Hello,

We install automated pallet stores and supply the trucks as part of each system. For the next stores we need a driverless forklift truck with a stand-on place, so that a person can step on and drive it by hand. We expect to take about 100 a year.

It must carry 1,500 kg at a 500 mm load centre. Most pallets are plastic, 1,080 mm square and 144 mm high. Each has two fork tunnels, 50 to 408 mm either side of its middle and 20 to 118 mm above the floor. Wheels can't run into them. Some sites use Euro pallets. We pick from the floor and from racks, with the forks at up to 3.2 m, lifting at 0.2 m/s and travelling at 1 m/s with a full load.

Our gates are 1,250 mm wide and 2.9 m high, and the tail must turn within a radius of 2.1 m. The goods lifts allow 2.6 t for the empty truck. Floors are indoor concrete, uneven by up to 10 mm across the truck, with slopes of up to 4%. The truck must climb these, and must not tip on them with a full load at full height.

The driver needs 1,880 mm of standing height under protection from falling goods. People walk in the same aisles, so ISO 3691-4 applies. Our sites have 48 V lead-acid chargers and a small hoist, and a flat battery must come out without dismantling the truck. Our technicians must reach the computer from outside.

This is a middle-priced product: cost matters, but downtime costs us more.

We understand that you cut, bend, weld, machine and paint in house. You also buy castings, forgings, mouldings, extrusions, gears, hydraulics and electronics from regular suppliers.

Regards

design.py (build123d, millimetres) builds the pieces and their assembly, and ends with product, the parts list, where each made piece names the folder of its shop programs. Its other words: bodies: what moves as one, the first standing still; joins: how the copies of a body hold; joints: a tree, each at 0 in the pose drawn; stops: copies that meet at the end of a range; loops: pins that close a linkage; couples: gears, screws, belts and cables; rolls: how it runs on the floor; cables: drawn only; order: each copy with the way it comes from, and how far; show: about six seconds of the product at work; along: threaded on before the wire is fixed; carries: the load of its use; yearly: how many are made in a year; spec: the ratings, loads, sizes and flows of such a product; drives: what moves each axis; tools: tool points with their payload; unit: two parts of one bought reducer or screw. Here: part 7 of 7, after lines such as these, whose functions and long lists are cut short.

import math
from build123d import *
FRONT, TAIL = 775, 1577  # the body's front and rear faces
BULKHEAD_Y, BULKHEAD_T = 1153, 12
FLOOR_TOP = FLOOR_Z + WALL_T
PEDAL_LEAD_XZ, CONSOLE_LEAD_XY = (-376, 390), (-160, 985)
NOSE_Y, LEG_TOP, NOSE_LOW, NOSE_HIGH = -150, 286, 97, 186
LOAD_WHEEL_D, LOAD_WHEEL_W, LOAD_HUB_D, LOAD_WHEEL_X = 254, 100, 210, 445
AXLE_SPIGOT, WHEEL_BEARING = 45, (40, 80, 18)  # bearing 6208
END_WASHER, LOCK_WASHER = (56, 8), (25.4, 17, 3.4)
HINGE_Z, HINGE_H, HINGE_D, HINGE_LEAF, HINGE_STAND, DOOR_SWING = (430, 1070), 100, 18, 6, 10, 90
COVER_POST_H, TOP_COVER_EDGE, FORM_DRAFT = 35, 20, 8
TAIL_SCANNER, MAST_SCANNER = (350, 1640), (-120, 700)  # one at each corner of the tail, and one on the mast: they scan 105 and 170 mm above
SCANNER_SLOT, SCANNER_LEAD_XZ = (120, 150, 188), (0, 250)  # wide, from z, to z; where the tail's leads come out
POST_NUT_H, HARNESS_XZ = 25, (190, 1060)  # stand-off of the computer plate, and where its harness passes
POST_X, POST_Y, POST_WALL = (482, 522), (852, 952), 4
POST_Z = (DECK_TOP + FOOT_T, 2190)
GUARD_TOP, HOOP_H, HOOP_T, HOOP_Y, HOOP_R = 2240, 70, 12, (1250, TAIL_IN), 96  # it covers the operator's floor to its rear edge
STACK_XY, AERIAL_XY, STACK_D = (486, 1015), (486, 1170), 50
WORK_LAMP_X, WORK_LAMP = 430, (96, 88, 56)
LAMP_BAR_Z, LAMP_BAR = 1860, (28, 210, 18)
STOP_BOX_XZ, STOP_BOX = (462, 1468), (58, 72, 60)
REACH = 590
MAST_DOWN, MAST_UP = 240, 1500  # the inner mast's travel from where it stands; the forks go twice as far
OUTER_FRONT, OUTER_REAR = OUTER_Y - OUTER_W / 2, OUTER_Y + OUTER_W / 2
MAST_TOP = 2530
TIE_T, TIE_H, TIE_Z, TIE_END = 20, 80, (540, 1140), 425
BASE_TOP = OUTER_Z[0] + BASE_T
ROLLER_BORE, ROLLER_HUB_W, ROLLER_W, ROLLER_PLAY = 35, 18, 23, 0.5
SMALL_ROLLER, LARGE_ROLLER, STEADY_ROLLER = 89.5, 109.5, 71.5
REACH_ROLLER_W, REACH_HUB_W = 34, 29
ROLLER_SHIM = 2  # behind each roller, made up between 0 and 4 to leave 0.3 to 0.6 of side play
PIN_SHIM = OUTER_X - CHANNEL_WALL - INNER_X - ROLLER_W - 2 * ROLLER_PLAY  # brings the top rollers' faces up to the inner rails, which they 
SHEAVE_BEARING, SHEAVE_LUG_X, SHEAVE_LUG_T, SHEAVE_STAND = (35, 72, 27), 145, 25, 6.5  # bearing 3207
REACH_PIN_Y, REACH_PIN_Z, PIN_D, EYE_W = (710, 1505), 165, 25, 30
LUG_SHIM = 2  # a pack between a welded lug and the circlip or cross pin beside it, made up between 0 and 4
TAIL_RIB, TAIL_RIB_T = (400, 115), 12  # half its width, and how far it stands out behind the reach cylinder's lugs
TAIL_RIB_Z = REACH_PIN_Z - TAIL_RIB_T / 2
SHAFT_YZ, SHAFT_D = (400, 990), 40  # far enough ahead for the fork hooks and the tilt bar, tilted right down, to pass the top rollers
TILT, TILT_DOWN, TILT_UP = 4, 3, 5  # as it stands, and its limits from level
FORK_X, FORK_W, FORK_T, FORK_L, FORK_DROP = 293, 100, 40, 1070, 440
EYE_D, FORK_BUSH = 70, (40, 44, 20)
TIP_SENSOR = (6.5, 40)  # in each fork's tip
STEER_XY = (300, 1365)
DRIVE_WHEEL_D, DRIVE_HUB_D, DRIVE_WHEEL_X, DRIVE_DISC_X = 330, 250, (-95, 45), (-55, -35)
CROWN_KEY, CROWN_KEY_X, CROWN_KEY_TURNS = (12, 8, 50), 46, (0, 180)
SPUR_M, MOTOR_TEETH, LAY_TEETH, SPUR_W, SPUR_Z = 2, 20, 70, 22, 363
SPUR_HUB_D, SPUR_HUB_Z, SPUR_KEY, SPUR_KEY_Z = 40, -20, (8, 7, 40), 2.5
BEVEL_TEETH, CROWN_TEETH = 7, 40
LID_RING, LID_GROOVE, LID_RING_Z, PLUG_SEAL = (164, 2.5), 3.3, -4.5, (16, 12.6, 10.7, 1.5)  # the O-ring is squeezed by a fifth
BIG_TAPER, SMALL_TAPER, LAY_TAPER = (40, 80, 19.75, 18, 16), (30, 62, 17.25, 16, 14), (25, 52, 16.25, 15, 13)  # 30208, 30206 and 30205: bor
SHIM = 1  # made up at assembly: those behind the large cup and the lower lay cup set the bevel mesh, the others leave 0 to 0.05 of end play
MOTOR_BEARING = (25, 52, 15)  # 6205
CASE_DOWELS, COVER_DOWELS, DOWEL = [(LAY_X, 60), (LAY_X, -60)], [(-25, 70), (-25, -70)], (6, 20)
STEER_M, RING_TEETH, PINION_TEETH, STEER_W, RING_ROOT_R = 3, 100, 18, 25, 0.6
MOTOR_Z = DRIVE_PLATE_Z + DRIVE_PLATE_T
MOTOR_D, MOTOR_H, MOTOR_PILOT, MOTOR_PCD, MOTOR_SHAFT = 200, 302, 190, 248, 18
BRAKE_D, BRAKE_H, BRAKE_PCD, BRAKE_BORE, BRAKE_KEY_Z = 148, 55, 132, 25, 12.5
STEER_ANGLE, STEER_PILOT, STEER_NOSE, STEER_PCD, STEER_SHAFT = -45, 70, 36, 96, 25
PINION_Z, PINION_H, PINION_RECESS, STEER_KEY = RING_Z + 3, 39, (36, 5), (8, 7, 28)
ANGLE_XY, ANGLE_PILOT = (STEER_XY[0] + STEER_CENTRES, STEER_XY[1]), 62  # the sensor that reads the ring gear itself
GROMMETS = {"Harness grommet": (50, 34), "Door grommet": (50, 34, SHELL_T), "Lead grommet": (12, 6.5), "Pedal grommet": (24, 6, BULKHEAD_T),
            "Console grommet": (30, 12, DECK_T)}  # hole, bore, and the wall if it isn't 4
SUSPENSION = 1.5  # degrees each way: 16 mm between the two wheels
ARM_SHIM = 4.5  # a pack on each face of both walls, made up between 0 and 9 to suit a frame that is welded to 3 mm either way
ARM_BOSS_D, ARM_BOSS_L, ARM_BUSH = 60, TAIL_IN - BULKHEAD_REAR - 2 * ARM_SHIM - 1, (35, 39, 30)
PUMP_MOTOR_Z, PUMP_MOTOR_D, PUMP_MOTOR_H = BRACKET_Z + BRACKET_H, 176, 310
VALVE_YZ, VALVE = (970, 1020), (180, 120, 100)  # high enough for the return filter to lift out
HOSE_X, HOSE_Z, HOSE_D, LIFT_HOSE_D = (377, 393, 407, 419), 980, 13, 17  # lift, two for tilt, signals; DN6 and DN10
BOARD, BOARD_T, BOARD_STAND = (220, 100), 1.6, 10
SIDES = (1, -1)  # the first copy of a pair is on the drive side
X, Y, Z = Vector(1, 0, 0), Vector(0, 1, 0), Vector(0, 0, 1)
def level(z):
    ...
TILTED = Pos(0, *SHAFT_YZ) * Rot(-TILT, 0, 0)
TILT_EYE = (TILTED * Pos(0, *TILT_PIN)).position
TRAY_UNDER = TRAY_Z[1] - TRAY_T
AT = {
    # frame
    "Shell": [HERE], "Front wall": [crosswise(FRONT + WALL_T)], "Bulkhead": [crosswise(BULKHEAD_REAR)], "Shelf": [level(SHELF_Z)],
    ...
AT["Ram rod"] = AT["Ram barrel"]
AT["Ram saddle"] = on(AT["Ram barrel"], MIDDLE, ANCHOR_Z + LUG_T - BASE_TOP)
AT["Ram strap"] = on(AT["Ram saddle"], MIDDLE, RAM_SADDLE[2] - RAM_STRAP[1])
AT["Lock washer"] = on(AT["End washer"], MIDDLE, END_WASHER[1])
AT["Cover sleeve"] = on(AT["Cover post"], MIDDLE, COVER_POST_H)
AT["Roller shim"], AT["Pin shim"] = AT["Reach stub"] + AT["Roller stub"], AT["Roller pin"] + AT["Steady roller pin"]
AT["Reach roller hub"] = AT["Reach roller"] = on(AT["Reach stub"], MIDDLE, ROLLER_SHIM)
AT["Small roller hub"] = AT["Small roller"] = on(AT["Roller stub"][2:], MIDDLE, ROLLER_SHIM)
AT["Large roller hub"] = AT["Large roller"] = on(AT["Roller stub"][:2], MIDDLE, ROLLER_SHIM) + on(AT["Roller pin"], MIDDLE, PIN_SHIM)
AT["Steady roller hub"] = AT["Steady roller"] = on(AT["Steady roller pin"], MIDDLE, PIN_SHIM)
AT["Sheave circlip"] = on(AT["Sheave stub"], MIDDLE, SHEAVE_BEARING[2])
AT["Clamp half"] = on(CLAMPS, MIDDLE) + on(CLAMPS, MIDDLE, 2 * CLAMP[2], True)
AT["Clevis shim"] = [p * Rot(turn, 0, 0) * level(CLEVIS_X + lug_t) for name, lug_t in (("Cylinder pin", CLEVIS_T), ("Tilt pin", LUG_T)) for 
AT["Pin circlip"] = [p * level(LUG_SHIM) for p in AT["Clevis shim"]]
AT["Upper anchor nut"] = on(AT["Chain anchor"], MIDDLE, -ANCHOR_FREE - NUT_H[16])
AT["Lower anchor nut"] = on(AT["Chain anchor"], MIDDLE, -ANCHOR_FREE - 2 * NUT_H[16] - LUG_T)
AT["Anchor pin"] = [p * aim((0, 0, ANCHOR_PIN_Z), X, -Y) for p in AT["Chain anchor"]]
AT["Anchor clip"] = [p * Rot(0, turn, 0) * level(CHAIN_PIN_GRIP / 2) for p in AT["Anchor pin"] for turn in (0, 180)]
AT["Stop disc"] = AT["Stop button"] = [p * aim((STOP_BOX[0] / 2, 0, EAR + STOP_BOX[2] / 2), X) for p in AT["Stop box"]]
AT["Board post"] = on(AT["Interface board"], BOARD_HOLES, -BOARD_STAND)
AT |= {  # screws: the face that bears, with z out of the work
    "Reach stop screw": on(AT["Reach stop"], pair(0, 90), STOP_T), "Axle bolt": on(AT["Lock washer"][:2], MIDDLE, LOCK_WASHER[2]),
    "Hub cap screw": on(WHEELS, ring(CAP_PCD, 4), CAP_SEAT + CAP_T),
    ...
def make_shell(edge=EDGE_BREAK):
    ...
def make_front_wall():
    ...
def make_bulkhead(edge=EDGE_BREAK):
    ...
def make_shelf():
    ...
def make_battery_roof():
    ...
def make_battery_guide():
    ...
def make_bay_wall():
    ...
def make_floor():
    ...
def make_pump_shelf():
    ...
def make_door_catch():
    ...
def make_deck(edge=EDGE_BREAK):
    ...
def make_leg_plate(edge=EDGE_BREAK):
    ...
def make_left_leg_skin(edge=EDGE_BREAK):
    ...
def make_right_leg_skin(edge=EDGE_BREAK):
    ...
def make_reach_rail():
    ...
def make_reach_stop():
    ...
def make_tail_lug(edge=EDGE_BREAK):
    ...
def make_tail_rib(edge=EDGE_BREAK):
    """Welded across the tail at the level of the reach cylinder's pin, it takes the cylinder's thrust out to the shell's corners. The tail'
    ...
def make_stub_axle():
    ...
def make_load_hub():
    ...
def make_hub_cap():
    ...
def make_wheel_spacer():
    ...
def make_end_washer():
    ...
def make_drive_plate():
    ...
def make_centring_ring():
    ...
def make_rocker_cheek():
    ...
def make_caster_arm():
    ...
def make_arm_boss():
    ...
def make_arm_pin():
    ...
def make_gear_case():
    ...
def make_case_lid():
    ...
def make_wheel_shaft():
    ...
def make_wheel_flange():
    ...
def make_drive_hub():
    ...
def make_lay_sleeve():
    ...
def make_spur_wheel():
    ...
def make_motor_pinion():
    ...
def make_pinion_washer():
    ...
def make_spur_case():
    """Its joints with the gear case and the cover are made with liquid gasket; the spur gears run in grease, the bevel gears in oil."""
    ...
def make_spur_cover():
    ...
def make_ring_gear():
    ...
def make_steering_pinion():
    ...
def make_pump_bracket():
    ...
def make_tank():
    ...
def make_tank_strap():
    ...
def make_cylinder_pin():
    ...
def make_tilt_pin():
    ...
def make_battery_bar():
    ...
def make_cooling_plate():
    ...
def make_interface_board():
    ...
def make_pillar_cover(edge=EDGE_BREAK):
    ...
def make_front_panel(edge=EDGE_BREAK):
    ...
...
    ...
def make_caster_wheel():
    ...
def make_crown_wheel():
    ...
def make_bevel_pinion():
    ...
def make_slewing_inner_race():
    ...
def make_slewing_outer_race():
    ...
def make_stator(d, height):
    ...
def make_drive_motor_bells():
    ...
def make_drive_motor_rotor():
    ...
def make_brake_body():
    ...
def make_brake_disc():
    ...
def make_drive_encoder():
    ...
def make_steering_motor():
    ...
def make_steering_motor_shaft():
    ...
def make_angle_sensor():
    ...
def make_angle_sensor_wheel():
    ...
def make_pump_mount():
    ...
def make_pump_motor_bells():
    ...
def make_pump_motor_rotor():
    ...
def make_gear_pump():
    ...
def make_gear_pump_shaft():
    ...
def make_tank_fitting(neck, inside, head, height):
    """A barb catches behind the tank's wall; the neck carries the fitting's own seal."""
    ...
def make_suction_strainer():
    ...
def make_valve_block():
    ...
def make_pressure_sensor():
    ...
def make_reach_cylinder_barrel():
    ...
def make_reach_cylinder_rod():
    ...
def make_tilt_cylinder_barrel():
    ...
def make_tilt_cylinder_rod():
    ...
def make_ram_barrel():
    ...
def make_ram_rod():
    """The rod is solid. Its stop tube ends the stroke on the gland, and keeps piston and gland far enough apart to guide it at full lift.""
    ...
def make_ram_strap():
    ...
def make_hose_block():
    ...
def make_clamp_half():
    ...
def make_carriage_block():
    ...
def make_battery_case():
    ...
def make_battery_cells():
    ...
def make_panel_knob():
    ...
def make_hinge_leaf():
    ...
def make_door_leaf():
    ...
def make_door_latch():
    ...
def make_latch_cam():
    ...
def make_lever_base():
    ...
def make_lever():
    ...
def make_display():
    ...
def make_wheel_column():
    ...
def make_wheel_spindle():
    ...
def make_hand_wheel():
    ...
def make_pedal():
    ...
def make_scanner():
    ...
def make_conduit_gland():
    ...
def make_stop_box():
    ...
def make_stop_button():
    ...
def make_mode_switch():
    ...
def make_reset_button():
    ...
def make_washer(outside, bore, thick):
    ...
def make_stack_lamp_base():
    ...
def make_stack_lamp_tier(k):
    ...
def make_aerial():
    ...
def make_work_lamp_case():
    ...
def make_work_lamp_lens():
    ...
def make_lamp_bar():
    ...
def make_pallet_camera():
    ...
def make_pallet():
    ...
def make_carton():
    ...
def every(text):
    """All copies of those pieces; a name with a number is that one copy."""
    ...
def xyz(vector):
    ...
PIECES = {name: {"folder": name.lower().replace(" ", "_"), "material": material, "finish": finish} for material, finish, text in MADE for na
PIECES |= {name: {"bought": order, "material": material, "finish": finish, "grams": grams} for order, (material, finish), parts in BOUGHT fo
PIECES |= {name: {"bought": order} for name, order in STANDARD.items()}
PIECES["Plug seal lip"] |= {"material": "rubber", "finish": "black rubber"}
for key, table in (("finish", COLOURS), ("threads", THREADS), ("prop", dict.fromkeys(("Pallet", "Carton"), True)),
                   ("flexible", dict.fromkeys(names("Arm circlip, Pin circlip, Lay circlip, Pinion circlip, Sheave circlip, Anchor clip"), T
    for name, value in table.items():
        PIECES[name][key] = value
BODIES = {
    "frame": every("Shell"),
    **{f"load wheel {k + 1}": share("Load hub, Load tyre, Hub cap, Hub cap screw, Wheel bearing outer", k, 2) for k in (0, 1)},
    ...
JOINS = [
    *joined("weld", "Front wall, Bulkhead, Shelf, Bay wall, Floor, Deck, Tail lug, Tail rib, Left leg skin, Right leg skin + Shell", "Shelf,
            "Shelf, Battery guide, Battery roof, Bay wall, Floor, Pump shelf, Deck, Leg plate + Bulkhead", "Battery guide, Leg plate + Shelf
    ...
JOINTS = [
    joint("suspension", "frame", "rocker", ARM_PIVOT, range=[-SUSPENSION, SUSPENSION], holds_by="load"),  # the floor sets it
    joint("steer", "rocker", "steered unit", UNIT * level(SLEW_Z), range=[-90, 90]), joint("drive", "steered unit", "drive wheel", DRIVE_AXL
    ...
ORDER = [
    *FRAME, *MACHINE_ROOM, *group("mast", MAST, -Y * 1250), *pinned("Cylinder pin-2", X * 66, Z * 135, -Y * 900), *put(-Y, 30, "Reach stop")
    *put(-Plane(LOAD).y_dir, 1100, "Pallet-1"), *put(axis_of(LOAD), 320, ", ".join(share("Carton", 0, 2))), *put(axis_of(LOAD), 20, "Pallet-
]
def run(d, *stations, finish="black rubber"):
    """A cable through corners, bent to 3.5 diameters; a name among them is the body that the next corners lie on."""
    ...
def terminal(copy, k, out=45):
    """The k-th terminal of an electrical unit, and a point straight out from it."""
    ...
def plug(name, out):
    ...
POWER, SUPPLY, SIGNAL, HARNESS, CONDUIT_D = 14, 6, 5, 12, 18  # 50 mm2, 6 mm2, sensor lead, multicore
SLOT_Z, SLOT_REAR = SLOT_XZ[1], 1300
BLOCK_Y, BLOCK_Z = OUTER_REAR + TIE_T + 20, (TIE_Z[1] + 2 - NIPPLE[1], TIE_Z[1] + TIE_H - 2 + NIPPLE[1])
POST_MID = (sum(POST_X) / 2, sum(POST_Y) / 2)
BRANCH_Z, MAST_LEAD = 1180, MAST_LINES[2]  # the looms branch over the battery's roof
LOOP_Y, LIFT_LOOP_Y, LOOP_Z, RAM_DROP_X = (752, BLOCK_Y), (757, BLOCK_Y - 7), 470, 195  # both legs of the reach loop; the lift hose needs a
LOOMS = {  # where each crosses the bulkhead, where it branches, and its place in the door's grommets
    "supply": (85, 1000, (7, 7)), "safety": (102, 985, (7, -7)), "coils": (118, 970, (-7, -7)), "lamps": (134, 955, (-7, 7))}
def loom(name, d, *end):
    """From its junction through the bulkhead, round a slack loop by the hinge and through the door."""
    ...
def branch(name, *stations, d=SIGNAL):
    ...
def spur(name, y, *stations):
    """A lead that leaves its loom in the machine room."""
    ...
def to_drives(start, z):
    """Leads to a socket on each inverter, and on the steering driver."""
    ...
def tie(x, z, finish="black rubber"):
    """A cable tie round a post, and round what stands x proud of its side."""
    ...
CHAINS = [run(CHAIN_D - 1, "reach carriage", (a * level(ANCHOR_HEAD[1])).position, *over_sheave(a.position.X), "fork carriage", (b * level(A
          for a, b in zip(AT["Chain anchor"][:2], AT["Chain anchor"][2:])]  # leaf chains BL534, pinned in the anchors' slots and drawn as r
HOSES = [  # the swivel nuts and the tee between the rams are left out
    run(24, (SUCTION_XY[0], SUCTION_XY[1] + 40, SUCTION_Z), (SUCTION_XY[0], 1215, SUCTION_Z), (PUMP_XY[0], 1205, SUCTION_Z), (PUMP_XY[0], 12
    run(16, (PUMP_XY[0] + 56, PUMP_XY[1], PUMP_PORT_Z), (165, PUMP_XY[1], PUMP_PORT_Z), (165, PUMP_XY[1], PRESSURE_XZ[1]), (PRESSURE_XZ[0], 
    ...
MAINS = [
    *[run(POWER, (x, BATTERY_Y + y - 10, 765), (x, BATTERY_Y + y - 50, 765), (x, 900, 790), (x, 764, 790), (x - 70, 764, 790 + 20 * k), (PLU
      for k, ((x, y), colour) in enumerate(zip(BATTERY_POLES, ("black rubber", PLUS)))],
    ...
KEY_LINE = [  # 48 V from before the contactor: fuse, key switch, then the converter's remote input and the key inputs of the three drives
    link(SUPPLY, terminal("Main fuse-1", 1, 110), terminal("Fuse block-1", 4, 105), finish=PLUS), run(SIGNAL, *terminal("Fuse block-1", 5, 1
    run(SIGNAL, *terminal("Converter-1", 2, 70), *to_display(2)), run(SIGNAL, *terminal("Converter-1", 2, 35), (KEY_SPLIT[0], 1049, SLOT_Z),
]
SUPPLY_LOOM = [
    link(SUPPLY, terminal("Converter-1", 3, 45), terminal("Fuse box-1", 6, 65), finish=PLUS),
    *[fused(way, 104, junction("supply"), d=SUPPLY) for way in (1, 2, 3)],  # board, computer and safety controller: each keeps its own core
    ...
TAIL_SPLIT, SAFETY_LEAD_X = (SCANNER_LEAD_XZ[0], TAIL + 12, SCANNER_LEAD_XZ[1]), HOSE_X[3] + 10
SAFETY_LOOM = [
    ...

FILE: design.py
    branch("safety", (290, 822, 1160), (446, 822, 1060), (446, 822, HOSE_Z), *[(SAFETY_LEAD_X, LOOP_Y[0], z) for z in (HOSE_Z, LOOP_Z)], "reach carriage", *[(SAFETY_LEAD_X, BLOCK_Y, z) for z in (LOOP_Z, 680)],
           (SAFETY_LEAD_X, 680, 730), (MAST_SCANNER[0], 680, 730), (MAST_SCANNER[0], 770, 260), (MAST_SCANNER[0], 770, BASE_TOP + 20), (MAST_SCANNER[0], MAST_SCANNER[1] + 40, BASE_TOP + 20)),  # scanner on the mast
    run(SIGNAL, "reach carriage", (160, 680, 730), (160, 700, 500), *reversed(terminal("Lift sensor-1", 0, 30))),
    branch("safety", (-362, 985, BRANCH_Z), (-362, 1110, 1100), (-362, 1110, 280), (-255, 1110, 280), (-200, 1030, 280), *reversed(terminal("Reach sensor-1", 0, 20))),
    spur("safety", 1400, (-52, 1500, 1150), (-52, 1561, 900), (-52, 1561, 420), (SCANNER_LEAD_XZ[0], 1530, SCANNER_LEAD_XZ[1]), TAIL_SPLIT),
    *[run(SIGNAL, TAIL_SPLIT, Vector(TAIL_SPLIT) + Y * 20, *[(s * x, TAIL + 30, TAIL_RIB_Z + TAIL_RIB_T + 3) for x in (40, 270)], *[(s * TAIL_SCANNER[0], TAIL_SCANNER[1], TAIL_RIB_Z + z) for z in (45, 0)]) for s in SIDES],
    spur("safety", 1400, (200, 1400, 1100), "rocker", (*STEER_XY, 960), (*STEER_XY, MOTOR_Z + MOTOR_H + BRAKE_H + 32)),  # drive encoder
    spur("safety", 1400, (ANGLE_XY[0], 1400, 1100), "rocker", (*ANGLE_XY, 700), (*ANGLE_XY, MOTOR_Z + 52)),
    *to_drives((LOOMS["safety"][0], 1320, SLOT_Z), 1100),  # safe torque off
    branch("safety", (-60, 985, 1150), (-60, 1020, 1080), (-60, BULKHEAD_Y - 79, 1080)),  # the contactor's mirror contact
    branch("safety", (-376, 985, BRANCH_Z), (-376, 1110, 1100), (-376, 1110, 420), *[(PEDAL_LEAD_XZ[0], y, PEDAL_LEAD_XZ[1]) for y in (1130, 1200)], (-170, 1200, 400), (-170, 1200, FLOOR_TOP + 6)),  # pedal
]
COIL_LOOM = [
    loom("coils", 10, (88, 1680, 1000), (88, 1680, 640), *reversed(plug("coils", 64))),
    branch("coils", (460, 970, BRANCH_Z), (460, VALVE_YZ[0], VALVE_YZ[1] + 48), d=10), branch("coils", (-60, 970, BRANCH_Z), *reversed(terminal("Contactor-1", 1, 30))),
    spur("coils", 1400, (STEER_XY[0], 1490, 1000), "rocker", (STEER_XY[0], 1490, MOTOR_Z + MOTOR_H + 35), (STEER_XY[0], STEER_XY[1] + BRAKE_D / 2, MOTOR_Z + MOTOR_H + 35)),  # brake
]
LAMP_LOOM = [
    loom("lamps", 10, (112, 1700, 1020), (112, 1705, 560), *reversed(plug("lamps", 88))), branch("lamps", (-240, 955, BRANCH_Z), *reversed(terminal("Horn-1", 0, 60))),
    *[branch("lamps", (s * 200, POST_MID[1] - 3, BRANCH_Z), (s * POST_MID[0], POST_MID[1] - 3, BRANCH_Z), (s * POST_MID[0], POST_MID[1] - 3, 2100), (s * (POST_MID[0] - 2), 920, 2150), (s * (POST_MID[0] - 2), 920, POST_Z[1] + 22),
             (s * WORK_LAMP_X, 906, POST_Z[1] + 22), (s * WORK_LAMP_X, 906, POST_Z[1]), d=10) for s in SIDES],  # up the posts to the work lamps
    run(SIGNAL, (POST_MID[0] - 2, 920, POST_Z[1]), (STACK_XY[0], 920, POST_Z[1] + 20), (*STACK_XY, POST_Z[1] + 20), (*STACK_XY, GUARD_TOP)),
    run(SIGNAL, (POST_MID[0] - 2, 920, POST_Z[1]), (STACK_XY[0], 920, POST_Z[1] + 20), (STACK_XY[0], 990, POST_Z[1] + 20), (STACK_XY[0], 1040, 2170), (*AERIAL_XY, 2170), (*AERIAL_XY, GUARD_TOP - 10)),
    *[run(SIGNAL, (POST_MID[0], POST_MID[1], LAMP_BAR_Z - 40), (POST_MID[0], y, LAMP_BAR_Z), bar.position) for bar, y in zip(AT["Lamp bar"], (POST_MID[1] - 20, POST_Y[1] - 24))],
]
TIES = [*tie(0, STOP_BOX_XZ[1] - 24), *tie(0, STOP_BOX_XZ[1] + 22), *tie(LAMP_BAR[2] - 2, LAMP_BAR_Z + 76, "white plastic"), *tie(5, LAMP_BAR_Z - 102)]
DRAW_WIRES = [run(1, terminal("Reach sensor-1", 0)[0], "reach carriage", (terminal("Reach sensor-1", 0)[0].X, OUTER_REAR + TIE_T, terminal("Reach sensor-1", 0)[0].Z), finish="steel"),
              run(1, "reach carriage", (AT["Lift sensor"][0] * level(74)).position, "inner mast", (*tuple(AT["Lift sensor"][0].position)[:2], MAST_TOP), finish="steel")]


# ================================================================ assembly
def copies(name, piece):
    return [place * piece for place in AT[name]]


if __name__ == "__main__":
    assembly = Compound(children=[
        *copies("Shell", make_shell()),  # Shell
        *copies("Front wall", make_front_wall()),  # Front wall
        *copies("Bulkhead", make_bulkhead()),  # Bulkhead
        *copies("Shelf", make_shelf()),  # Shelf
        *copies("Battery guide", make_battery_guide()),  # Battery guide
        *copies("Bay wall", make_bay_wall()),  # Bay wall
        *copies("Floor", make_floor()),  # Floor
        *copies("Pump shelf", make_pump_shelf()),  # Pump shelf
        *copies("Battery roof", make_battery_roof()),  # Battery roof
        *copies("Door catch", make_door_catch()),  # Door catch
        *copies("Drive plate", make_drive_plate()),  # Drive plate
        *copies("Centring ring", make_centring_ring()),  # Centring ring
        *copies("Deck", make_deck()),  # Deck
        *copies("Leg plate", make_leg_plate()),  # Leg plate
        *copies("Left leg skin", make_left_leg_skin()),  # Left leg skin
        *copies("Right leg skin", make_right_leg_skin()),  # Right leg skin
        *copies("Reach rail", make_reach_rail()),  # Reach rail
        *copies("Reach stop", make_reach_stop()),  # Reach stop
        *copies("Tail lug", make_tail_lug()),  # Tail lug
        *copies("Tail rib", make_tail_rib()),  # Tail rib
        *copies("Stub axle", make_stub_axle()),  # Stub axle
        *copies("Slot grommet", make_slot_grommet()),  # Slot grommet
        *copies("Pedal grommet", make_grommet(*GROMMETS["Pedal grommet"])),  # Pedal grommet
        *copies("Console grommet", make_grommet(*GROMMETS["Console grommet"])),  # Console grommet
        *copies("Load hub", make_load_hub()),  # Load hub
        *copies("Load tyre", make_tyre(LOAD_WHEEL_D, LOAD_HUB_D, LOAD_WHEEL_W)),  # Load tyre
        *copies("Hub cap", make_hub_cap()),  # Hub cap
        *copies("Wheel bearing inner", make_inner_ring(*WHEEL_BEARING)),  # Wheel bearing inner
        *copies("Wheel bearing outer", make_outer_ring(*WHEEL_BEARING)),  # Wheel bearing outer
        *copies("Wheel spacer", make_wheel_spacer()),  # Wheel spacer
        *copies("End washer", make_end_washer()),  # End washer
        *copies("Caster arm", make_caster_arm()),  # Caster arm
        *copies("Rocker cheek", make_rocker_cheek()),  # Rocker cheek
        *copies("Arm boss", make_arm_boss()),  # Arm boss
        *copies("Arm pin", make_arm_pin()),  # Arm pin
        *copies("Arm bush", make_bush(*ARM_BUSH)),  # Arm bush
        *copies("Arm circlip", make_circlip(ARM_BUSH[0])),  # Arm circlip
        *copies("Arm shim", make_washer(45, ARM_BUSH[0] + 0.1, ARM_SHIM)),  # Arm shim
        *copies("Caster plate", make_caster_plate()),  # Caster plate
        *copies("Caster fork", make_caster_fork()),  # Caster fork
        *copies("Caster wheel", make_caster_wheel()),  # Caster wheel
        *copies("Rebound nut", make_nut(12)),  # Rebound nut
        *copies("Rebound washer", make_rebound_washer()),  # Rebound washer
        *copies("Rebound seat", make_rebound_seat()),  # Rebound seat
        *copies("Gear case", make_gear_case()),  # Gear case
        *copies("Case lid", make_case_lid()),  # Case lid
        *copies("Wheel shaft", make_wheel_shaft()),  # Wheel shaft
        *copies("Crown wheel", make_crown_wheel()),  # Crown wheel
        *copies("Bevel pinion", make_bevel_pinion()),  # Bevel pinion

        *copies("Large cup", make_taper_cup(*BIG_TAPER)),  # Large cup
        *copies("Large cone", make_taper_cone(*BIG_TAPER)),  # Large cone
        *copies("Small cup", make_taper_cup(*SMALL_TAPER)),  # Small cup
        *copies("Small cone", make_taper_cone(*SMALL_TAPER)),  # Small cone
        *copies("Shaft seal", make_shaft_seal()),  # Shaft seal
        *copies("Crown key", make_key(*CROWN_KEY)),  # Crown key
        *copies("Shaft shim", make_washer(42, SMALL_TAPER[0] + 0.06, SHIM)),  # Shaft shim
        *copies("Crown shim", make_washer(BIG_TAPER[1] - 0.1, 63, SHIM)),  # Crown shim
        *copies("Cup shim", make_washer(LAY_TAPER[1] - 0.1, 42, SHIM)),  # Cup shim
        *copies("Lid ring", make_lid_ring()),  # Lid ring
        *copies("Plug seal ring", make_washer(*PLUG_SEAL[:2], PLUG_SEAL[3])),  # Plug seal ring
        *copies("Plug seal lip", make_plug_seal_lip()),  # Plug seal lip
        *copies("Wheel flange", make_wheel_flange()),  # Wheel flange
        *copies("Drive hub", make_drive_hub()),  # Drive hub
        *copies("Drive tyre", make_tyre(DRIVE_WHEEL_D, DRIVE_HUB_D, DRIVE_WHEEL_X[1] - DRIVE_WHEEL_X[0])),  # Drive tyre
        *copies("Lay cup", make_taper_cup(*LAY_TAPER)),  # Lay cup
        *copies("Lay cone", make_taper_cone(*LAY_TAPER)),  # Lay cone
        *copies("Motor bearing inner", make_inner_ring(*MOTOR_BEARING)),  # Motor bearing inner
        *copies("Motor bearing outer", make_outer_ring(*MOTOR_BEARING)),  # Motor bearing outer
        *copies("Lay shim", make_washer(35, LAY_TAPER[0] + 0.06, SHIM)),  # Lay shim
        *copies("Lay sleeve", make_lay_sleeve()),  # Lay sleeve
        *copies("Spur wheel", make_spur_wheel()),  # Spur wheel
        *copies("Spur key", make_key(*SPUR_KEY)),  # Spur key
        *copies("Lay circlip", make_circlip(LAY_TAPER[0])),  # Lay circlip
        *copies("Motor pinion", make_motor_pinion()),  # Motor pinion
        *copies("Motor key", make_key(6, 6, 20)),  # Motor key
        *copies("Steering key", make_key(*STEER_KEY)),  # Steering key
        *copies("Brake key", make_key(8, 7, 20)),  # Brake key
        *copies("Pinion washer", make_pinion_washer()),  # Pinion washer
        *copies("Spur case", make_spur_case()),  # Spur case
        *copies("Spur cover", make_spur_cover()),  # Spur cover
        *copies("Case dowel", make_pin(*DOWEL)),  # Case dowel
        *copies("Ring gear", make_ring_gear()),  # Ring gear
        *copies("Slewing inner race", make_slewing_inner_race()),  # Slewing inner race
        *copies("Slewing outer race", make_slewing_outer_race()),  # Slewing outer race
        *copies("Drive motor bells", make_drive_motor_bells()),  # Drive motor bells
        *copies("Drive motor stator", make_stator(MOTOR_D, MOTOR_H)),  # Drive motor stator
        *copies("Drive motor rotor", make_drive_motor_rotor()),  # Drive motor rotor
        *copies("Brake body", make_brake_body()),  # Brake body
        *copies("Brake disc", make_brake_disc()),  # Brake disc
        *copies("Drive encoder", make_drive_encoder()),  # Drive encoder
        *copies("Steering motor", make_steering_motor()),  # Steering motor
        *copies("Steering motor shaft", make_steering_motor_shaft()),  # Steering motor shaft
        *copies("Steering pinion", make_steering_pinion()),  # Steering pinion
        *copies("Pinion circlip", make_circlip(STEER_SHAFT)),  # Pinion circlip
        *copies("Angle sensor", make_angle_sensor()),  # Angle sensor
        *copies("Angle sensor wheel", make_angle_sensor_wheel()),  # Angle sensor wheel
        *copies("Pump mount", make_pump_mount()),  # Pump mount
        *copies("Pump mount nut", make_lock_nut(8)),  # Pump mount nut
        *copies("Pump bracket", make_pump_bracket()),  # Pump bracket
        *copies("Pump motor bells", make_pump_motor_bells()),  # Pump motor bells
        *copies("Pump motor stator", make_stator(PUMP_MOTOR_D, PUMP_MOTOR_H)),  # Pump motor stator
        *copies("Pump motor rotor", make_pump_motor_rotor()),  # Pump motor rotor
        *copies("Gear pump", make_gear_pump()),  # Gear pump
        *copies("Gear pump shaft", make_gear_pump_shaft()),  # Gear pump shaft
        *copies("Tank", make_tank()),  # Tank
        *copies("Tank strap", make_tank_strap()),  # Tank strap
        *copies("Filler cap", make_tank_fitting(30, 14, 50, 35)),  # Filler cap
        *copies("Return filter", make_tank_fitting(36, 150, 66, 45)),  # Return filter
        *copies("Suction strainer", make_suction_strainer()),  # Suction strainer
        *copies("Valve block", make_valve_block()),  # Valve block
        *copies("Pressure sensor", make_pressure_sensor()),  # Pressure sensor
        *copies("Reach cylinder barrel", make_reach_cylinder_barrel()),  # Reach cylinder barrel
        *copies("Reach cylinder rod", make_reach_cylinder_rod()),  # Reach cylinder rod
        *copies("Cylinder pin", make_cylinder_pin()),  # Cylinder pin
        *copies("Tilt pin", make_tilt_pin()),  # Tilt pin
        *copies("Battery case", make_battery_case()),  # Battery case
        *copies("Battery cells", make_battery_cells()),  # Battery cells
        *copies("Battery bar", make_battery_bar()),  # Battery bar
        *copies("Fuse block", make_electrical_unit("Fuse block")),  # Fuse block
        *copies("Fuse box", make_electrical_unit("Fuse box")),  # Fuse box
        *copies("Battery plug", make_electrical_unit("Battery plug")),  # Battery plug
        *copies("Minus post", make_electrical_unit("Minus post")),  # Minus post
        *copies("Horn", make_electrical_unit("Horn")),  # Horn
        *copies("Main fuse", make_electrical_unit("Main fuse")),  # Main fuse
        *copies("Contactor", make_electrical_unit("Contactor")),  # Contactor
        *copies("Converter", make_electrical_unit("Converter")),  # Converter
        *copies("Cooling plate", make_cooling_plate()),  # Cooling plate
        *copies("Inverter", make_electrical_unit("Inverter")),  # Inverter
        *copies("Steering driver", make_electrical_unit("Steering driver")),  # Steering driver
        *copies("Reach sensor", make_electrical_unit("Reach sensor")),  # Reach sensor
        *copies("Lift sensor", make_electrical_unit("Lift sensor")),  # Lift sensor
        *copies("Pillar cover", make_pillar_cover()),  # Pillar cover
        *copies("Front panel", make_front_panel()),  # Front panel
        *copies("Panel knob", make_panel_knob()),  # Panel knob
        *copies("Rear door", make_rear_door()),  # Rear door
        *copies("Hinge leaf", make_hinge_leaf()),  # Hinge leaf
        *copies("Door leaf", make_door_leaf()),  # Door leaf
        *copies("Door latch", make_door_latch()),  # Door latch
        *copies("Latch cam", make_latch_cam()),  # Latch cam
        *copies("Top cover", make_top_cover()),  # Top cover
        *copies("Cover post", make_standoff(8, COVER_POST_H)),  # Cover post
        *copies("Lever base", make_lever_base()),  # Lever base
        *copies("Lever", make_lever()),  # Lever
        *copies("Display", make_display()),  # Display
        *copies("Wheel column", make_wheel_column()),  # Wheel column
        *copies("Wheel spindle", make_wheel_spindle()),  # Wheel spindle
        *copies("Wheel hood", make_wheel_hood()),  # Wheel hood
        *copies("Hand wheel", make_hand_wheel()),  # Hand wheel
        *copies("Floor mat", make_floor_mat()),  # Floor mat
        *copies("Pedal", make_pedal()),  # Pedal
        *copies("Hip pad", make_hip_pad()),  # Hip pad
        *copies("Left tray", make_left_tray()),  # Left tray
        *copies("Right tray", make_right_tray()),  # Right tray
        *copies("Tray post", make_standoff(6, TRAY_UNDER - LEG_TOP)),  # Tray post
        *copies("Scanner", make_scanner()),  # Scanner
        *copies("Conduit gland", make_conduit_gland()),  # Conduit gland
        *copies("Plate post", make_standoff(8, POST_NUT_H, stud=False)),  # Plate post
        *copies("Computer plate", make_computer_plate()),  # Computer plate
        *copies("Housing wrap", make_housing_wrap()),  # Housing wrap
        *copies("Left housing side", make_left_housing_side()),  # Left housing side
        *copies("Right housing side", make_right_housing_side()),  # Right housing side
        *copies("Computer", make_electrical_unit("Computer")),  # Computer
        *copies("Safety controller", make_electrical_unit("Safety controller")),  # Safety controller
        *copies("Router", make_electrical_unit("Router")),  # Router
        *copies("Interface board", make_interface_board()),  # Interface board
        *copies("Harness grommet", make_grommet(*GROMMETS["Harness grommet"])),  # Harness grommet
        *copies("Door grommet", make_grommet(*GROMMETS["Door grommet"])),  # Door grommet
        *copies("Lead grommet", make_grommet(*GROMMETS["Lead grommet"])),  # Lead grommet
        *copies("Rear stop button", make_stop_button()),  # Rear stop button
        *copies("Rear stop disc", make_washer(62, 22.3, 1.5)),  # Rear stop disc
        *copies("Rear stop nut", make_washer(30, 22, 6)),  # Rear stop nut
        *copies("Mode switch", make_mode_switch()),  # Mode switch
        *copies("Mode switch nut", make_washer(30, 22, 6)),  # Mode switch nut
        *copies("Reset button", make_reset_button()),  # Reset button
        *copies("Reset button nut", make_washer(30, 22, 6)),  # Reset button nut
        *copies("Guard foot", make_guard_foot()),  # Guard foot
        *copies("Left post", make_left_post()),  # Left post
        *copies("Right post", make_right_post()),  # Right post
        *copies("Post rib", make_post_rib()),  # Post rib
        *copies("Guard beam", make_guard_beam()),  # Guard beam
        *copies("Guard cheek", make_guard_cheek()),  # Guard cheek
        *copies("Guard hoop", make_guard_hoop()),  # Guard hoop
        *copies("Roof bar", make_roof_bar()),  # Roof bar
        *copies("Lamp plate", make_lamp_plate()),  # Lamp plate
        *copies("Stack lamp base", make_stack_lamp_base()),  # Stack lamp base
        *copies("Stack lamp green", make_stack_lamp_tier(0)),  # Stack lamp green
        *copies("Stack lamp amber", make_stack_lamp_tier(1)),  # Stack lamp amber
        *copies("Stack lamp red", make_stack_lamp_tier(2)),  # Stack lamp red
        *copies("Stack lamp cap", make_stack_lamp_tier(3)),  # Stack lamp cap
        *copies("Aerial", make_aerial()),  # Aerial
        *copies("Work lamp case", make_work_lamp_case()),  # Work lamp case
        *copies("Work lamp lens", make_work_lamp_lens()),  # Work lamp lens
        *copies("Lamp bar", make_lamp_bar()),  # Lamp bar
        *copies("Stop box", make_stop_box()),  # Stop box
        *copies("Reach side", make_reach_side()),  # Reach side
        *copies("Reach base", make_reach_base()),  # Reach base
        *copies("Foot tie", make_foot_tie()),  # Foot tie
        *copies("Rod lug", make_rod_lug()),  # Rod lug
        *copies("Reach stub", make_reach_stub()),  # Reach stub
        *copies("Battery bearer", make_battery_bearer()),  # Battery bearer
        *copies("Hook lug", make_hook_lug()),  # Hook lug
        *copies("Battery hook", make_battery_hook()),  # Battery hook
        *copies("Outer rail", make_outer_rail()),  # Outer rail
        *copies("Roller cheek", make_roller_cheek()),  # Roller cheek
        *copies("Mast tie", make_mast_tie()),  # Mast tie
        *copies("Mast bow", make_mast_bow()),  # Mast bow
        *copies("Anchor plate", make_anchor_plate()),  # Anchor plate
        *copies("Anchor web", make_anchor_web()),  # Anchor web
        *copies("Ram saddle", make_ram_saddle()),  # Ram saddle
        *copies("Ram strap", make_ram_strap()),  # Ram strap
        *copies("Roller pin", make_roller_pin()),  # Roller pin
        *copies("Steady roller pin", make_steady_roller_pin()),  # Steady roller pin
        *copies("Liner", make_liner()),  # Liner
        *copies("Ram barrel", make_ram_barrel()),  # Ram barrel
        *copies("Hose guard", make_hose_guard()),  # Hose guard
        *copies("Hose lug", make_hose_lug()),  # Hose lug
        *copies("Anchor lug", make_anchor_lug()),  # Anchor lug
        *copies("Clamp half", make_clamp_half()),  # Clamp half
        *copies("Hose block", make_hose_block()),  # Hose block
        *copies("Left inner rail", make_left_inner_rail()),  # Left inner rail
        *copies("Right inner rail", make_right_inner_rail()),  # Right inner rail
        *copies("Rail wing", make_rail_wing()),  # Rail wing
        *copies("Inner tie", make_inner_tie()),  # Inner tie
        *copies("Head tie", make_head_tie()),  # Head tie
        *copies("Mast head", make_mast_head()),  # Mast head
        *copies("Sheave lug", make_sheave_lug()),  # Sheave lug
        *copies("Roller stub", make_roller_stub()),  # Roller stub
        *copies("Sheave stub", make_sheave_stub()),  # Sheave stub
        *copies("Sheave bearing inner", make_inner_ring(*SHEAVE_BEARING)),  # Sheave bearing inner
        *copies("Sheave bearing outer", make_outer_ring(*SHEAVE_BEARING)),  # Sheave bearing outer
        *copies("Chain sheave", make_chain_sheave()),  # Chain sheave
        *copies("Hose stub", make_hose_stub()),  # Hose stub
        *copies("Hose sheave", make_hose_sheave()),  # Hose sheave
        *copies("Hose keeper", make_hose_keeper()),  # Hose keeper
        *copies("Chain anchor", make_chain_anchor()),  # Chain anchor
        *copies("Roller plate", make_roller_plate()),  # Roller plate
        *copies("Carriage head", make_carriage_head()),  # Carriage head
        *copies("Anchor bar", make_anchor_bar()),  # Anchor bar
        *copies("Carriage tie", make_carriage_tie()),  # Carriage tie
        *copies("Carriage block", make_carriage_block()),  # Carriage block
        *copies("Shaft lug", make_shaft_lug()),  # Shaft lug
        *copies("Barrel lug", make_barrel_lug()),  # Barrel lug
        *copies("Fork shaft", make_fork_shaft()),  # Fork shaft
        *copies("Shaft pin", make_pin(8, 60)),  # Shaft pin
        *copies("Backrest hoop", make_backrest_hoop()),  # Backrest hoop
        *copies("Backrest base", make_backrest_base()),  # Backrest base
        *copies("Backrest rail", make_backrest_rail()),  # Backrest rail
        *copies("Backrest bar", make_backrest_bar()),  # Backrest bar
        *copies("Pallet camera", make_pallet_camera()),  # Pallet camera
        *copies("Fork", make_fork()),  # Fork
        *copies("Fork latch", make_fork_latch()),  # Fork latch
        *copies("Tip sensor", make_pin(*TIP_SENSOR)),  # Tip sensor
        *copies("Fork bush", make_bush(*FORK_BUSH)),  # Fork bush
        *copies("Tilt bar", make_tilt_bar()),  # Tilt bar
        *copies("Tilt arm", make_tilt_arm()),  # Tilt arm
        *copies("Tilt rib", make_tilt_rib()),  # Tilt rib
        *copies("Tilt lug", make_tilt_lug()),  # Tilt lug
        *copies("Tilt cylinder barrel", make_tilt_cylinder_barrel()),  # Tilt cylinder barrel
        *copies("Tilt cylinder rod", make_tilt_cylinder_rod()),  # Tilt cylinder rod
        *copies("Load sensor", make_electrical_unit("Load sensor")),  # Load sensor
        *copies("Tilt sensor", make_electrical_unit("Tilt sensor")),  # Tilt sensor
        *copies("Pallet", make_pallet()),  # Pallet
        *copies("Carton", make_carton()),  # Carton
        *copies("Ram rod", make_ram_rod()),  # Ram rod
        *copies("Lock washer", make_washer(*LOCK_WASHER)),  # Lock washer
        *copies("Cover sleeve", make_cover_sleeve()),  # Cover sleeve
        *copies("Roller shim", make_washer(45, ROLLER_BORE + 0.1, ROLLER_SHIM)),  # Roller shim
        *copies("Pin shim", make_washer(45, ROLLER_BORE + 0.1, PIN_SHIM)),  # Pin shim
        *copies("Reach roller hub", make_roller_hub(REACH_HUB_W)),  # Reach roller hub
        *copies("Reach roller", make_roller(SMALL_ROLLER, REACH_ROLLER_W)),  # Reach roller
        *copies("Small roller hub", make_roller_hub()),  # Small roller hub
        *copies("Small roller", make_roller(SMALL_ROLLER)),  # Small roller
        *copies("Large roller hub", make_roller_hub()),  # Large roller hub
        *copies("Large roller", make_roller(LARGE_ROLLER)),  # Large roller
        *copies("Steady roller hub", make_roller_hub()),  # Steady roller hub
        *copies("Steady roller", make_roller(STEADY_ROLLER)),  # Steady roller
        *copies("Sheave circlip", make_circlip(ROLLER_BORE)),  # Sheave circlip
        *copies("Fork shaft shim", make_washer(50, SHAFT_D + 0.1, LUG_SHIM)),  # Fork shaft shim
        *copies("Clevis shim", make_washer(35, PIN_D + 0.1, LUG_SHIM)),  # Clevis shim
        *copies("Pin circlip", make_circlip(PIN_D)),  # Pin circlip
        *copies("Upper anchor nut", make_nut(16)),  # Upper anchor nut
        *copies("Lower anchor nut", make_nut(16)),  # Lower anchor nut
        *copies("Anchor pin", make_anchor_pin()),  # Anchor pin
        *copies("Anchor clip", make_anchor_clip()),  # Anchor clip
        *copies("Stop disc", make_washer(60, 22, 1.5)),  # Stop disc
        *copies("Stop button", make_stop_button()),  # Stop button
        *copies("Board post", make_standoff(3, BOARD_STAND)),  # Board post
        *copies("Reach stop screw", make_screw("Reach stop screw")),  # Reach stop screw
        *copies("Axle bolt", make_screw("Axle bolt")),  # Axle bolt
        *copies("Hub cap screw", make_screw("Hub cap screw")),  # Hub cap screw
        *copies("Pillar cover screw", make_screw("Pillar cover screw")),  # Pillar cover screw
        *copies("Panel screw", make_screw("Panel screw")),  # Panel screw
        *copies("Door screw", make_screw("Door screw")),  # Door screw
        *copies("Hinge screw", make_screw("Hinge screw")),  # Hinge screw
        *copies("Latch screw", make_screw("Latch screw")),  # Latch screw
        *copies("Mast scanner screw", make_screw("Mast scanner screw")),  # Mast scanner screw
        *copies("Hook screw", make_screw("Hook screw")),  # Hook screw
        *copies("Angle sensor screw", make_screw("Angle sensor screw")),  # Angle sensor screw
        *copies("Plug screw", make_screw("Plug screw")),  # Plug screw
        *copies("Top cover screw", make_screw("Top cover screw")),  # Top cover screw
        *copies("Battery bar screw", make_screw("Battery bar screw")),  # Battery bar screw
        *copies("Tray screw", make_screw("Tray screw")),  # Tray screw
        *copies("Scanner screw", make_screw("Scanner screw")),  # Scanner screw
        *copies("Rear scanner screw", make_screw("Rear scanner screw")),  # Rear scanner screw
        *copies("Gland screw", make_screw("Gland screw")),  # Gland screw
        *copies("Computer plate screw", make_screw("Computer plate screw")),  # Computer plate screw
        *copies("Post screw", make_screw("Post screw")),  # Post screw
        *copies("Housing screw", make_screw("Housing screw")),  # Housing screw
        *copies("Computer screw", make_screw("Computer screw")),  # Computer screw
        *copies("Safety controller screw", make_screw("Safety controller screw")),  # Safety controller screw
        *copies("Router screw", make_screw("Router screw")),  # Router screw
        *copies("Board screw", make_screw("Board screw")),  # Board screw
        *copies("Guard bolt", make_screw("Guard bolt")),  # Guard bolt
        *copies("Work lamp screw", make_screw("Work lamp screw")),  # Work lamp screw
        *copies("Lamp bar screw", make_screw("Lamp bar screw")),  # Lamp bar screw
        *copies("Stack lamp screw", make_screw("Stack lamp screw")),  # Stack lamp screw
        *copies("Stop box screw", make_screw("Stop box screw")),  # Stop box screw
        *copies("Lever screw", make_screw("Lever screw")),  # Lever screw
        *copies("Display screw", make_screw("Display screw")),  # Display screw
        *copies("Column screw", make_screw("Column screw")),  # Column screw
        *copies("Hood screw", make_screw("Hood screw")),  # Hood screw
        *copies("Hand wheel screw", make_screw("Hand wheel screw")),  # Hand wheel screw
        *copies("Pedal screw", make_screw("Pedal screw")),  # Pedal screw
        *copies("Roller pin screw", make_screw("Roller pin screw")),  # Roller pin screw
        *copies("Liner screw", make_screw("Liner screw")),  # Liner screw
        *copies("Ram foot screw", make_screw("Ram foot screw")),  # Ram foot screw
        *copies("Ram head bolt", make_screw("Ram head bolt")),  # Ram head bolt
        *copies("Ram strap screw", make_screw("Ram strap screw")),  # Ram strap screw
        *copies("Hose guard screw", make_screw("Hose guard screw")),  # Hose guard screw
        *copies("Clamp screw", make_screw("Clamp screw")),  # Clamp screw
        *copies("Keeper screw", make_screw("Keeper screw")),  # Keeper screw
        *copies("Hose block screw", make_screw("Hose block screw")),  # Hose block screw
        *copies("Carriage block screw", make_screw("Carriage block screw")),  # Carriage block screw
        *copies("Lift sensor screw", make_screw("Lift sensor screw")),  # Lift sensor screw
        *copies("Reach sensor screw", make_screw("Reach sensor screw")),  # Reach sensor screw
        *copies("Backrest bolt", make_screw("Backrest bolt")),  # Backrest bolt
        *copies("Camera screw", make_screw("Camera screw")),  # Camera screw
        *copies("Load sensor screw", make_screw("Load sensor screw")),  # Load sensor screw
        *copies("Tilt sensor screw", make_screw("Tilt sensor screw")),  # Tilt sensor screw
        *copies("Oil plug", make_screw("Oil plug")),  # Oil plug
        *copies("Lid screw", make_screw("Lid screw")),  # Lid screw
        *copies("Spur case screw", make_screw("Spur case screw")),  # Spur case screw
        *copies("Ring gear screw", make_screw("Ring gear screw")),  # Ring gear screw
        *copies("Spur cover screw", make_screw("Spur cover screw")),  # Spur cover screw
        *copies("Inner race screw", make_screw("Inner race screw")),  # Inner race screw
        *copies("Outer race screw", make_screw("Outer race screw")),  # Outer race screw
        *copies("Shaft bolt", make_screw("Shaft bolt")),  # Shaft bolt
        *copies("Wheel bolt", make_screw("Wheel bolt")),  # Wheel bolt
        *copies("Pinion screw", make_screw("Pinion screw")),  # Pinion screw
        *copies("Drive motor screw", make_screw("Drive motor screw")),  # Drive motor screw
        *copies("Brake screw", make_screw("Brake screw")),  # Brake screw
        *copies("Encoder screw", make_screw("Encoder screw")),  # Encoder screw
        *copies("Steering motor screw", make_screw("Steering motor screw")),  # Steering motor screw
        *copies("Caster screw", make_screw("Caster screw")),  # Caster screw
        *copies("Rebound bolt", make_screw("Rebound bolt")),  # Rebound bolt
        *copies("Pump motor screw", make_screw("Pump motor screw")),  # Pump motor screw
        *copies("Pump screw", make_screw("Pump screw")),  # Pump screw
        *copies("Strap screw", make_screw("Strap screw")),  # Strap screw
        *copies("Valve screw", make_screw("Valve screw")),  # Valve screw
        *copies("Cooler screw", make_screw("Cooler screw")),  # Cooler screw
        *copies("Inverter screw", make_screw("Inverter screw")),  # Inverter screw
        *copies("Driver screw", make_screw("Driver screw")),  # Driver screw
        *copies("Switchgear screw", make_screw("Switchgear screw")),  # Switchgear screw
    ])

product = {
    "name": "Driverless stand-on reach truck, 1.5 t",
    "yearly": 100,
    "pieces": PIECES,
    "bodies": BODIES,
    "joins": JOINS,
    "joints": JOINTS,
    "stops": [
        *[{"joint": "reach", "at": at, "between": every("Reach cylinder barrel, Reach cylinder rod")} for at in (0, REACH)],
        *[{"joint": "lift", "at": at, "between": every("Ram barrel-1, Ram rod-1")} for at in (-MAST_DOWN, MAST_UP)],
        *[{"joint": "tilt", "at": at, "between": every("Tilt cylinder barrel, Tilt cylinder rod")} for at in (-TILT - TILT_DOWN, TILT_UP - TILT)],
        {"joint": "suspension", "at": -SUSPENSION, "between": every("Caster arm, Rebound seat")}, {"joint": "suspension", "at": SUSPENSION, "between": every("Rocker cheek-1, Floor")},
        {"joint": "door", "at": 0, "between": every("Rear door, Door catch")}, {"joint": "door", "at": DOOR_SWING, "between": every("Door leaf-1, Hinge leaf-1")},
    ],
    "loops": [{"between": ["tilt rod", "forks"], "at": xyz(TILT_EYE), "axis": [1, 0, 0]}, {"between": ["reach rod", "reach carriage"], "at": xyz(AT["Cylinder pin"][1].position), "axis": [1, 0, 0]}],
    "couples": [
        {"follows": "carriage", "drive": "lift", "ratio": 1, "cable": True},  # by the two lift chains
        {"follows": "steering pinion", "drive": "steer", "ratio": -RING_TEETH / PINION_TEETH, "between": every("Steering pinion, Ring gear")},
        {"follows": "angle sensor", "drive": "steer", "ratio": -RING_TEETH / PINION_TEETH, "between": every("Angle sensor wheel, Ring gear")},
        {"follows": "lay shaft", "drive": "drive", "ratio": CROWN_TEETH / BEVEL_TEETH, "between": every("Bevel pinion, Crown wheel"), "unit": True},
        {"follows": "drive rotor", "drive": "lay shaft", "ratio": -LAY_TEETH / MOTOR_TEETH, "between": every("Motor pinion, Spur wheel")},
    ],
    "rolls": {"along": [0, -1, 0], "driven_by": "drive",
              "wheels": [["drive", "Drive tyre-1"], *[[f"load wheel {k}", f"Load tyre-{k}"] for k in (1, 2)], *[[f"caster wheel {k}", f"Caster wheel-{k}"] for k in (1, 2)]]},
    "drives": [
        {"joint": "drive", "by": every("Drive motor stator, Drive motor rotor"), "rated": 425, "peak": 1000, "speed": 540, "brake": True, "with": "steer"},  # 23 N m through 20:1
        {"joint": "steer", "by": every("Steering motor, Steering motor shaft"), "rated": 360, "peak": 1000, "speed": 108},  # 2.4 N m through 167:1
        {"joint": "reach", "by": every("Reach cylinder barrel, Reach cylinder rod"), "rated": 10000, "peak": 17500, "speed": 200},  # the rod's side at 80 and 140 bar
        {"joint": "lift", "by": every("Ram barrel-1, Ram rod-1"), "rated": 44500, "peak": 44500, "speed": 120},  # the force of both rams at 140 bar; the first is named for the pair
        {"joint": "tilt", "by": every("Tilt cylinder barrel, Tilt cylinder rod"), "rated": 15000, "peak": 15000, "speed": 3},  # 43.6 kN at 140 bar, on 345 mm
        {"joint": "pump", "by": every("Pump motor stator, Pump motor rotor"), "rated": 37, "peak": 70, "speed": 13200},
    ],
    "tools": [{"on": "Fork-1", "at": xyz((TILTED * Pos(0, -FORK_T / 2 - 500, -FORK_DROP)).position), "payload_kg": 1500}],
    "carries": [{"on": every("Fork"), "newtons": 14700}],

    # Supply rails:
    # 48 V, 320 A, both poles insulated from the frame: battery, plug, main fuse, line contactor, then 50 mm2 to the traction inverter (drive motor, 110 A, 260 A peak) and the pump inverter
    #   (pump motor, 215 A); the inverters limit their sum. Through the fuse block, 6 mm2 to the steering driver (50 A fuse; steering motor and its encoder, 19 A, 48 A peak) from behind the contactor,
    #   and to the converter (20 A fuse, 12 A) from before it. There is no mains on board: the battery's plug, outside on the front wall, is pulled by hand to isolate the truck, and goes to the charger. A 3 m extension lead, 50 mm2, feeds the truck from the charged battery while a flat one is drawn out.
    # Key line, 48 V, 1.5 mm2: from before the contactor through the fuse block (10 A) and the key switch in the display, to the converter's remote input and the key inputs of both inverters and the
    #   steering driver. Each charges its own DC link from there. The contactor is closed only when all three report 90% of the battery's voltage, at a start and after each stop.
    # 24 V, 20 A: the converter feeds the fuse box alone. Its six ways: interface board (10 A, 2.5 mm2); computer and router (7.5 A, 1.5 mm2); and, at 3 A on 0.5 mm2 each, the safety controller with its
    #   five scanners and its sensors; display, levers and steering sensor; pressure sensor; the mast's lead (pallet camera, pallet switch, tip sensors, inclinometer). A CAN pair loops through the box, and joins
    #   computer, board, inverters, steering driver and those sensors. The pressure sensor weighs the load while the mast is at rest: over 1650 kg, lift and reach are refused, and with a load out, travel.
    # Safety loom, to the safety controller, in two channels: three stop buttons in series, five scanners, pedal, drive encoder, angle sensor, lift sensor, reach sensor, mode switch, the contactor's mirror
    #   contact, and safe torque off of the inverters and the steering driver. After a stop button, a fault or a change of mode it waits for the reset button. Ridden, the truck moves only with the pedal
    #   down; driverless, only with the pedal up.
    # The safety controller allows 0.3 m/s and no more: with the forks over 600 mm or reached out; sideways at the tail, since beside the body only the scanners on the legs see, at 300 mm;
    #   and with the forks under 200 mm, where they and the inner mast hide the mast's scanner. That one is then muted, and the tip sensors watch ahead. Going forks first, they stay at 250 mm or more, and not tilted down, until their tips are at the pallet. A broken draw wire stops the truck.
    # Stop circuit: the safety controller holds two force-guided relays in series on the board, and reads their break contacts back before each start. They feed the whole coil loom.
    # Coil loom, 24 V behind those relays, from the board's plug J4, each with its own switch: six valve coils (0.85 A each), line contactor (1 A), drive brake (1.7 A). A stop shuts the lowering valve,
    #   opens the contactor and lets the brake fall, whatever the computer does; the brake is also set by itself while the truck lifts or waits.
    # Lamp loom, 24 V, from the board's plug J3, each with its own switch: work lamps (1.5 A), two signal bars, the stack lamp's three colours and its buzzer, horn (1 A).
    "cables": [*CHAINS, *HOSES, *MAINS, *KEY_LINE, *SUPPLY_LOOM, *SAFETY_LOOM, *COIL_LOOM, *LAMP_LOOM, *TIES, *DRAW_WIRES],
    "order": ORDER,
    "show": [
        {"move": {"steer": 45}, "seconds": 0.6}, {"move": {"steer": 0}, "seconds": 0.6}, {"move": {"drive": 170}, "seconds": 1},
        {"move": {"lift": 800, "pump": 1440}, "seconds": 1.5}, {"move": {"reach": REACH, "pump": 2880}, "seconds": 1.2}, {"move": {"tilt": -TILT, "lift": 740}, "seconds": 0.8},
    ],
    "spec": {"grams": 2100000, "volts": 48},
}
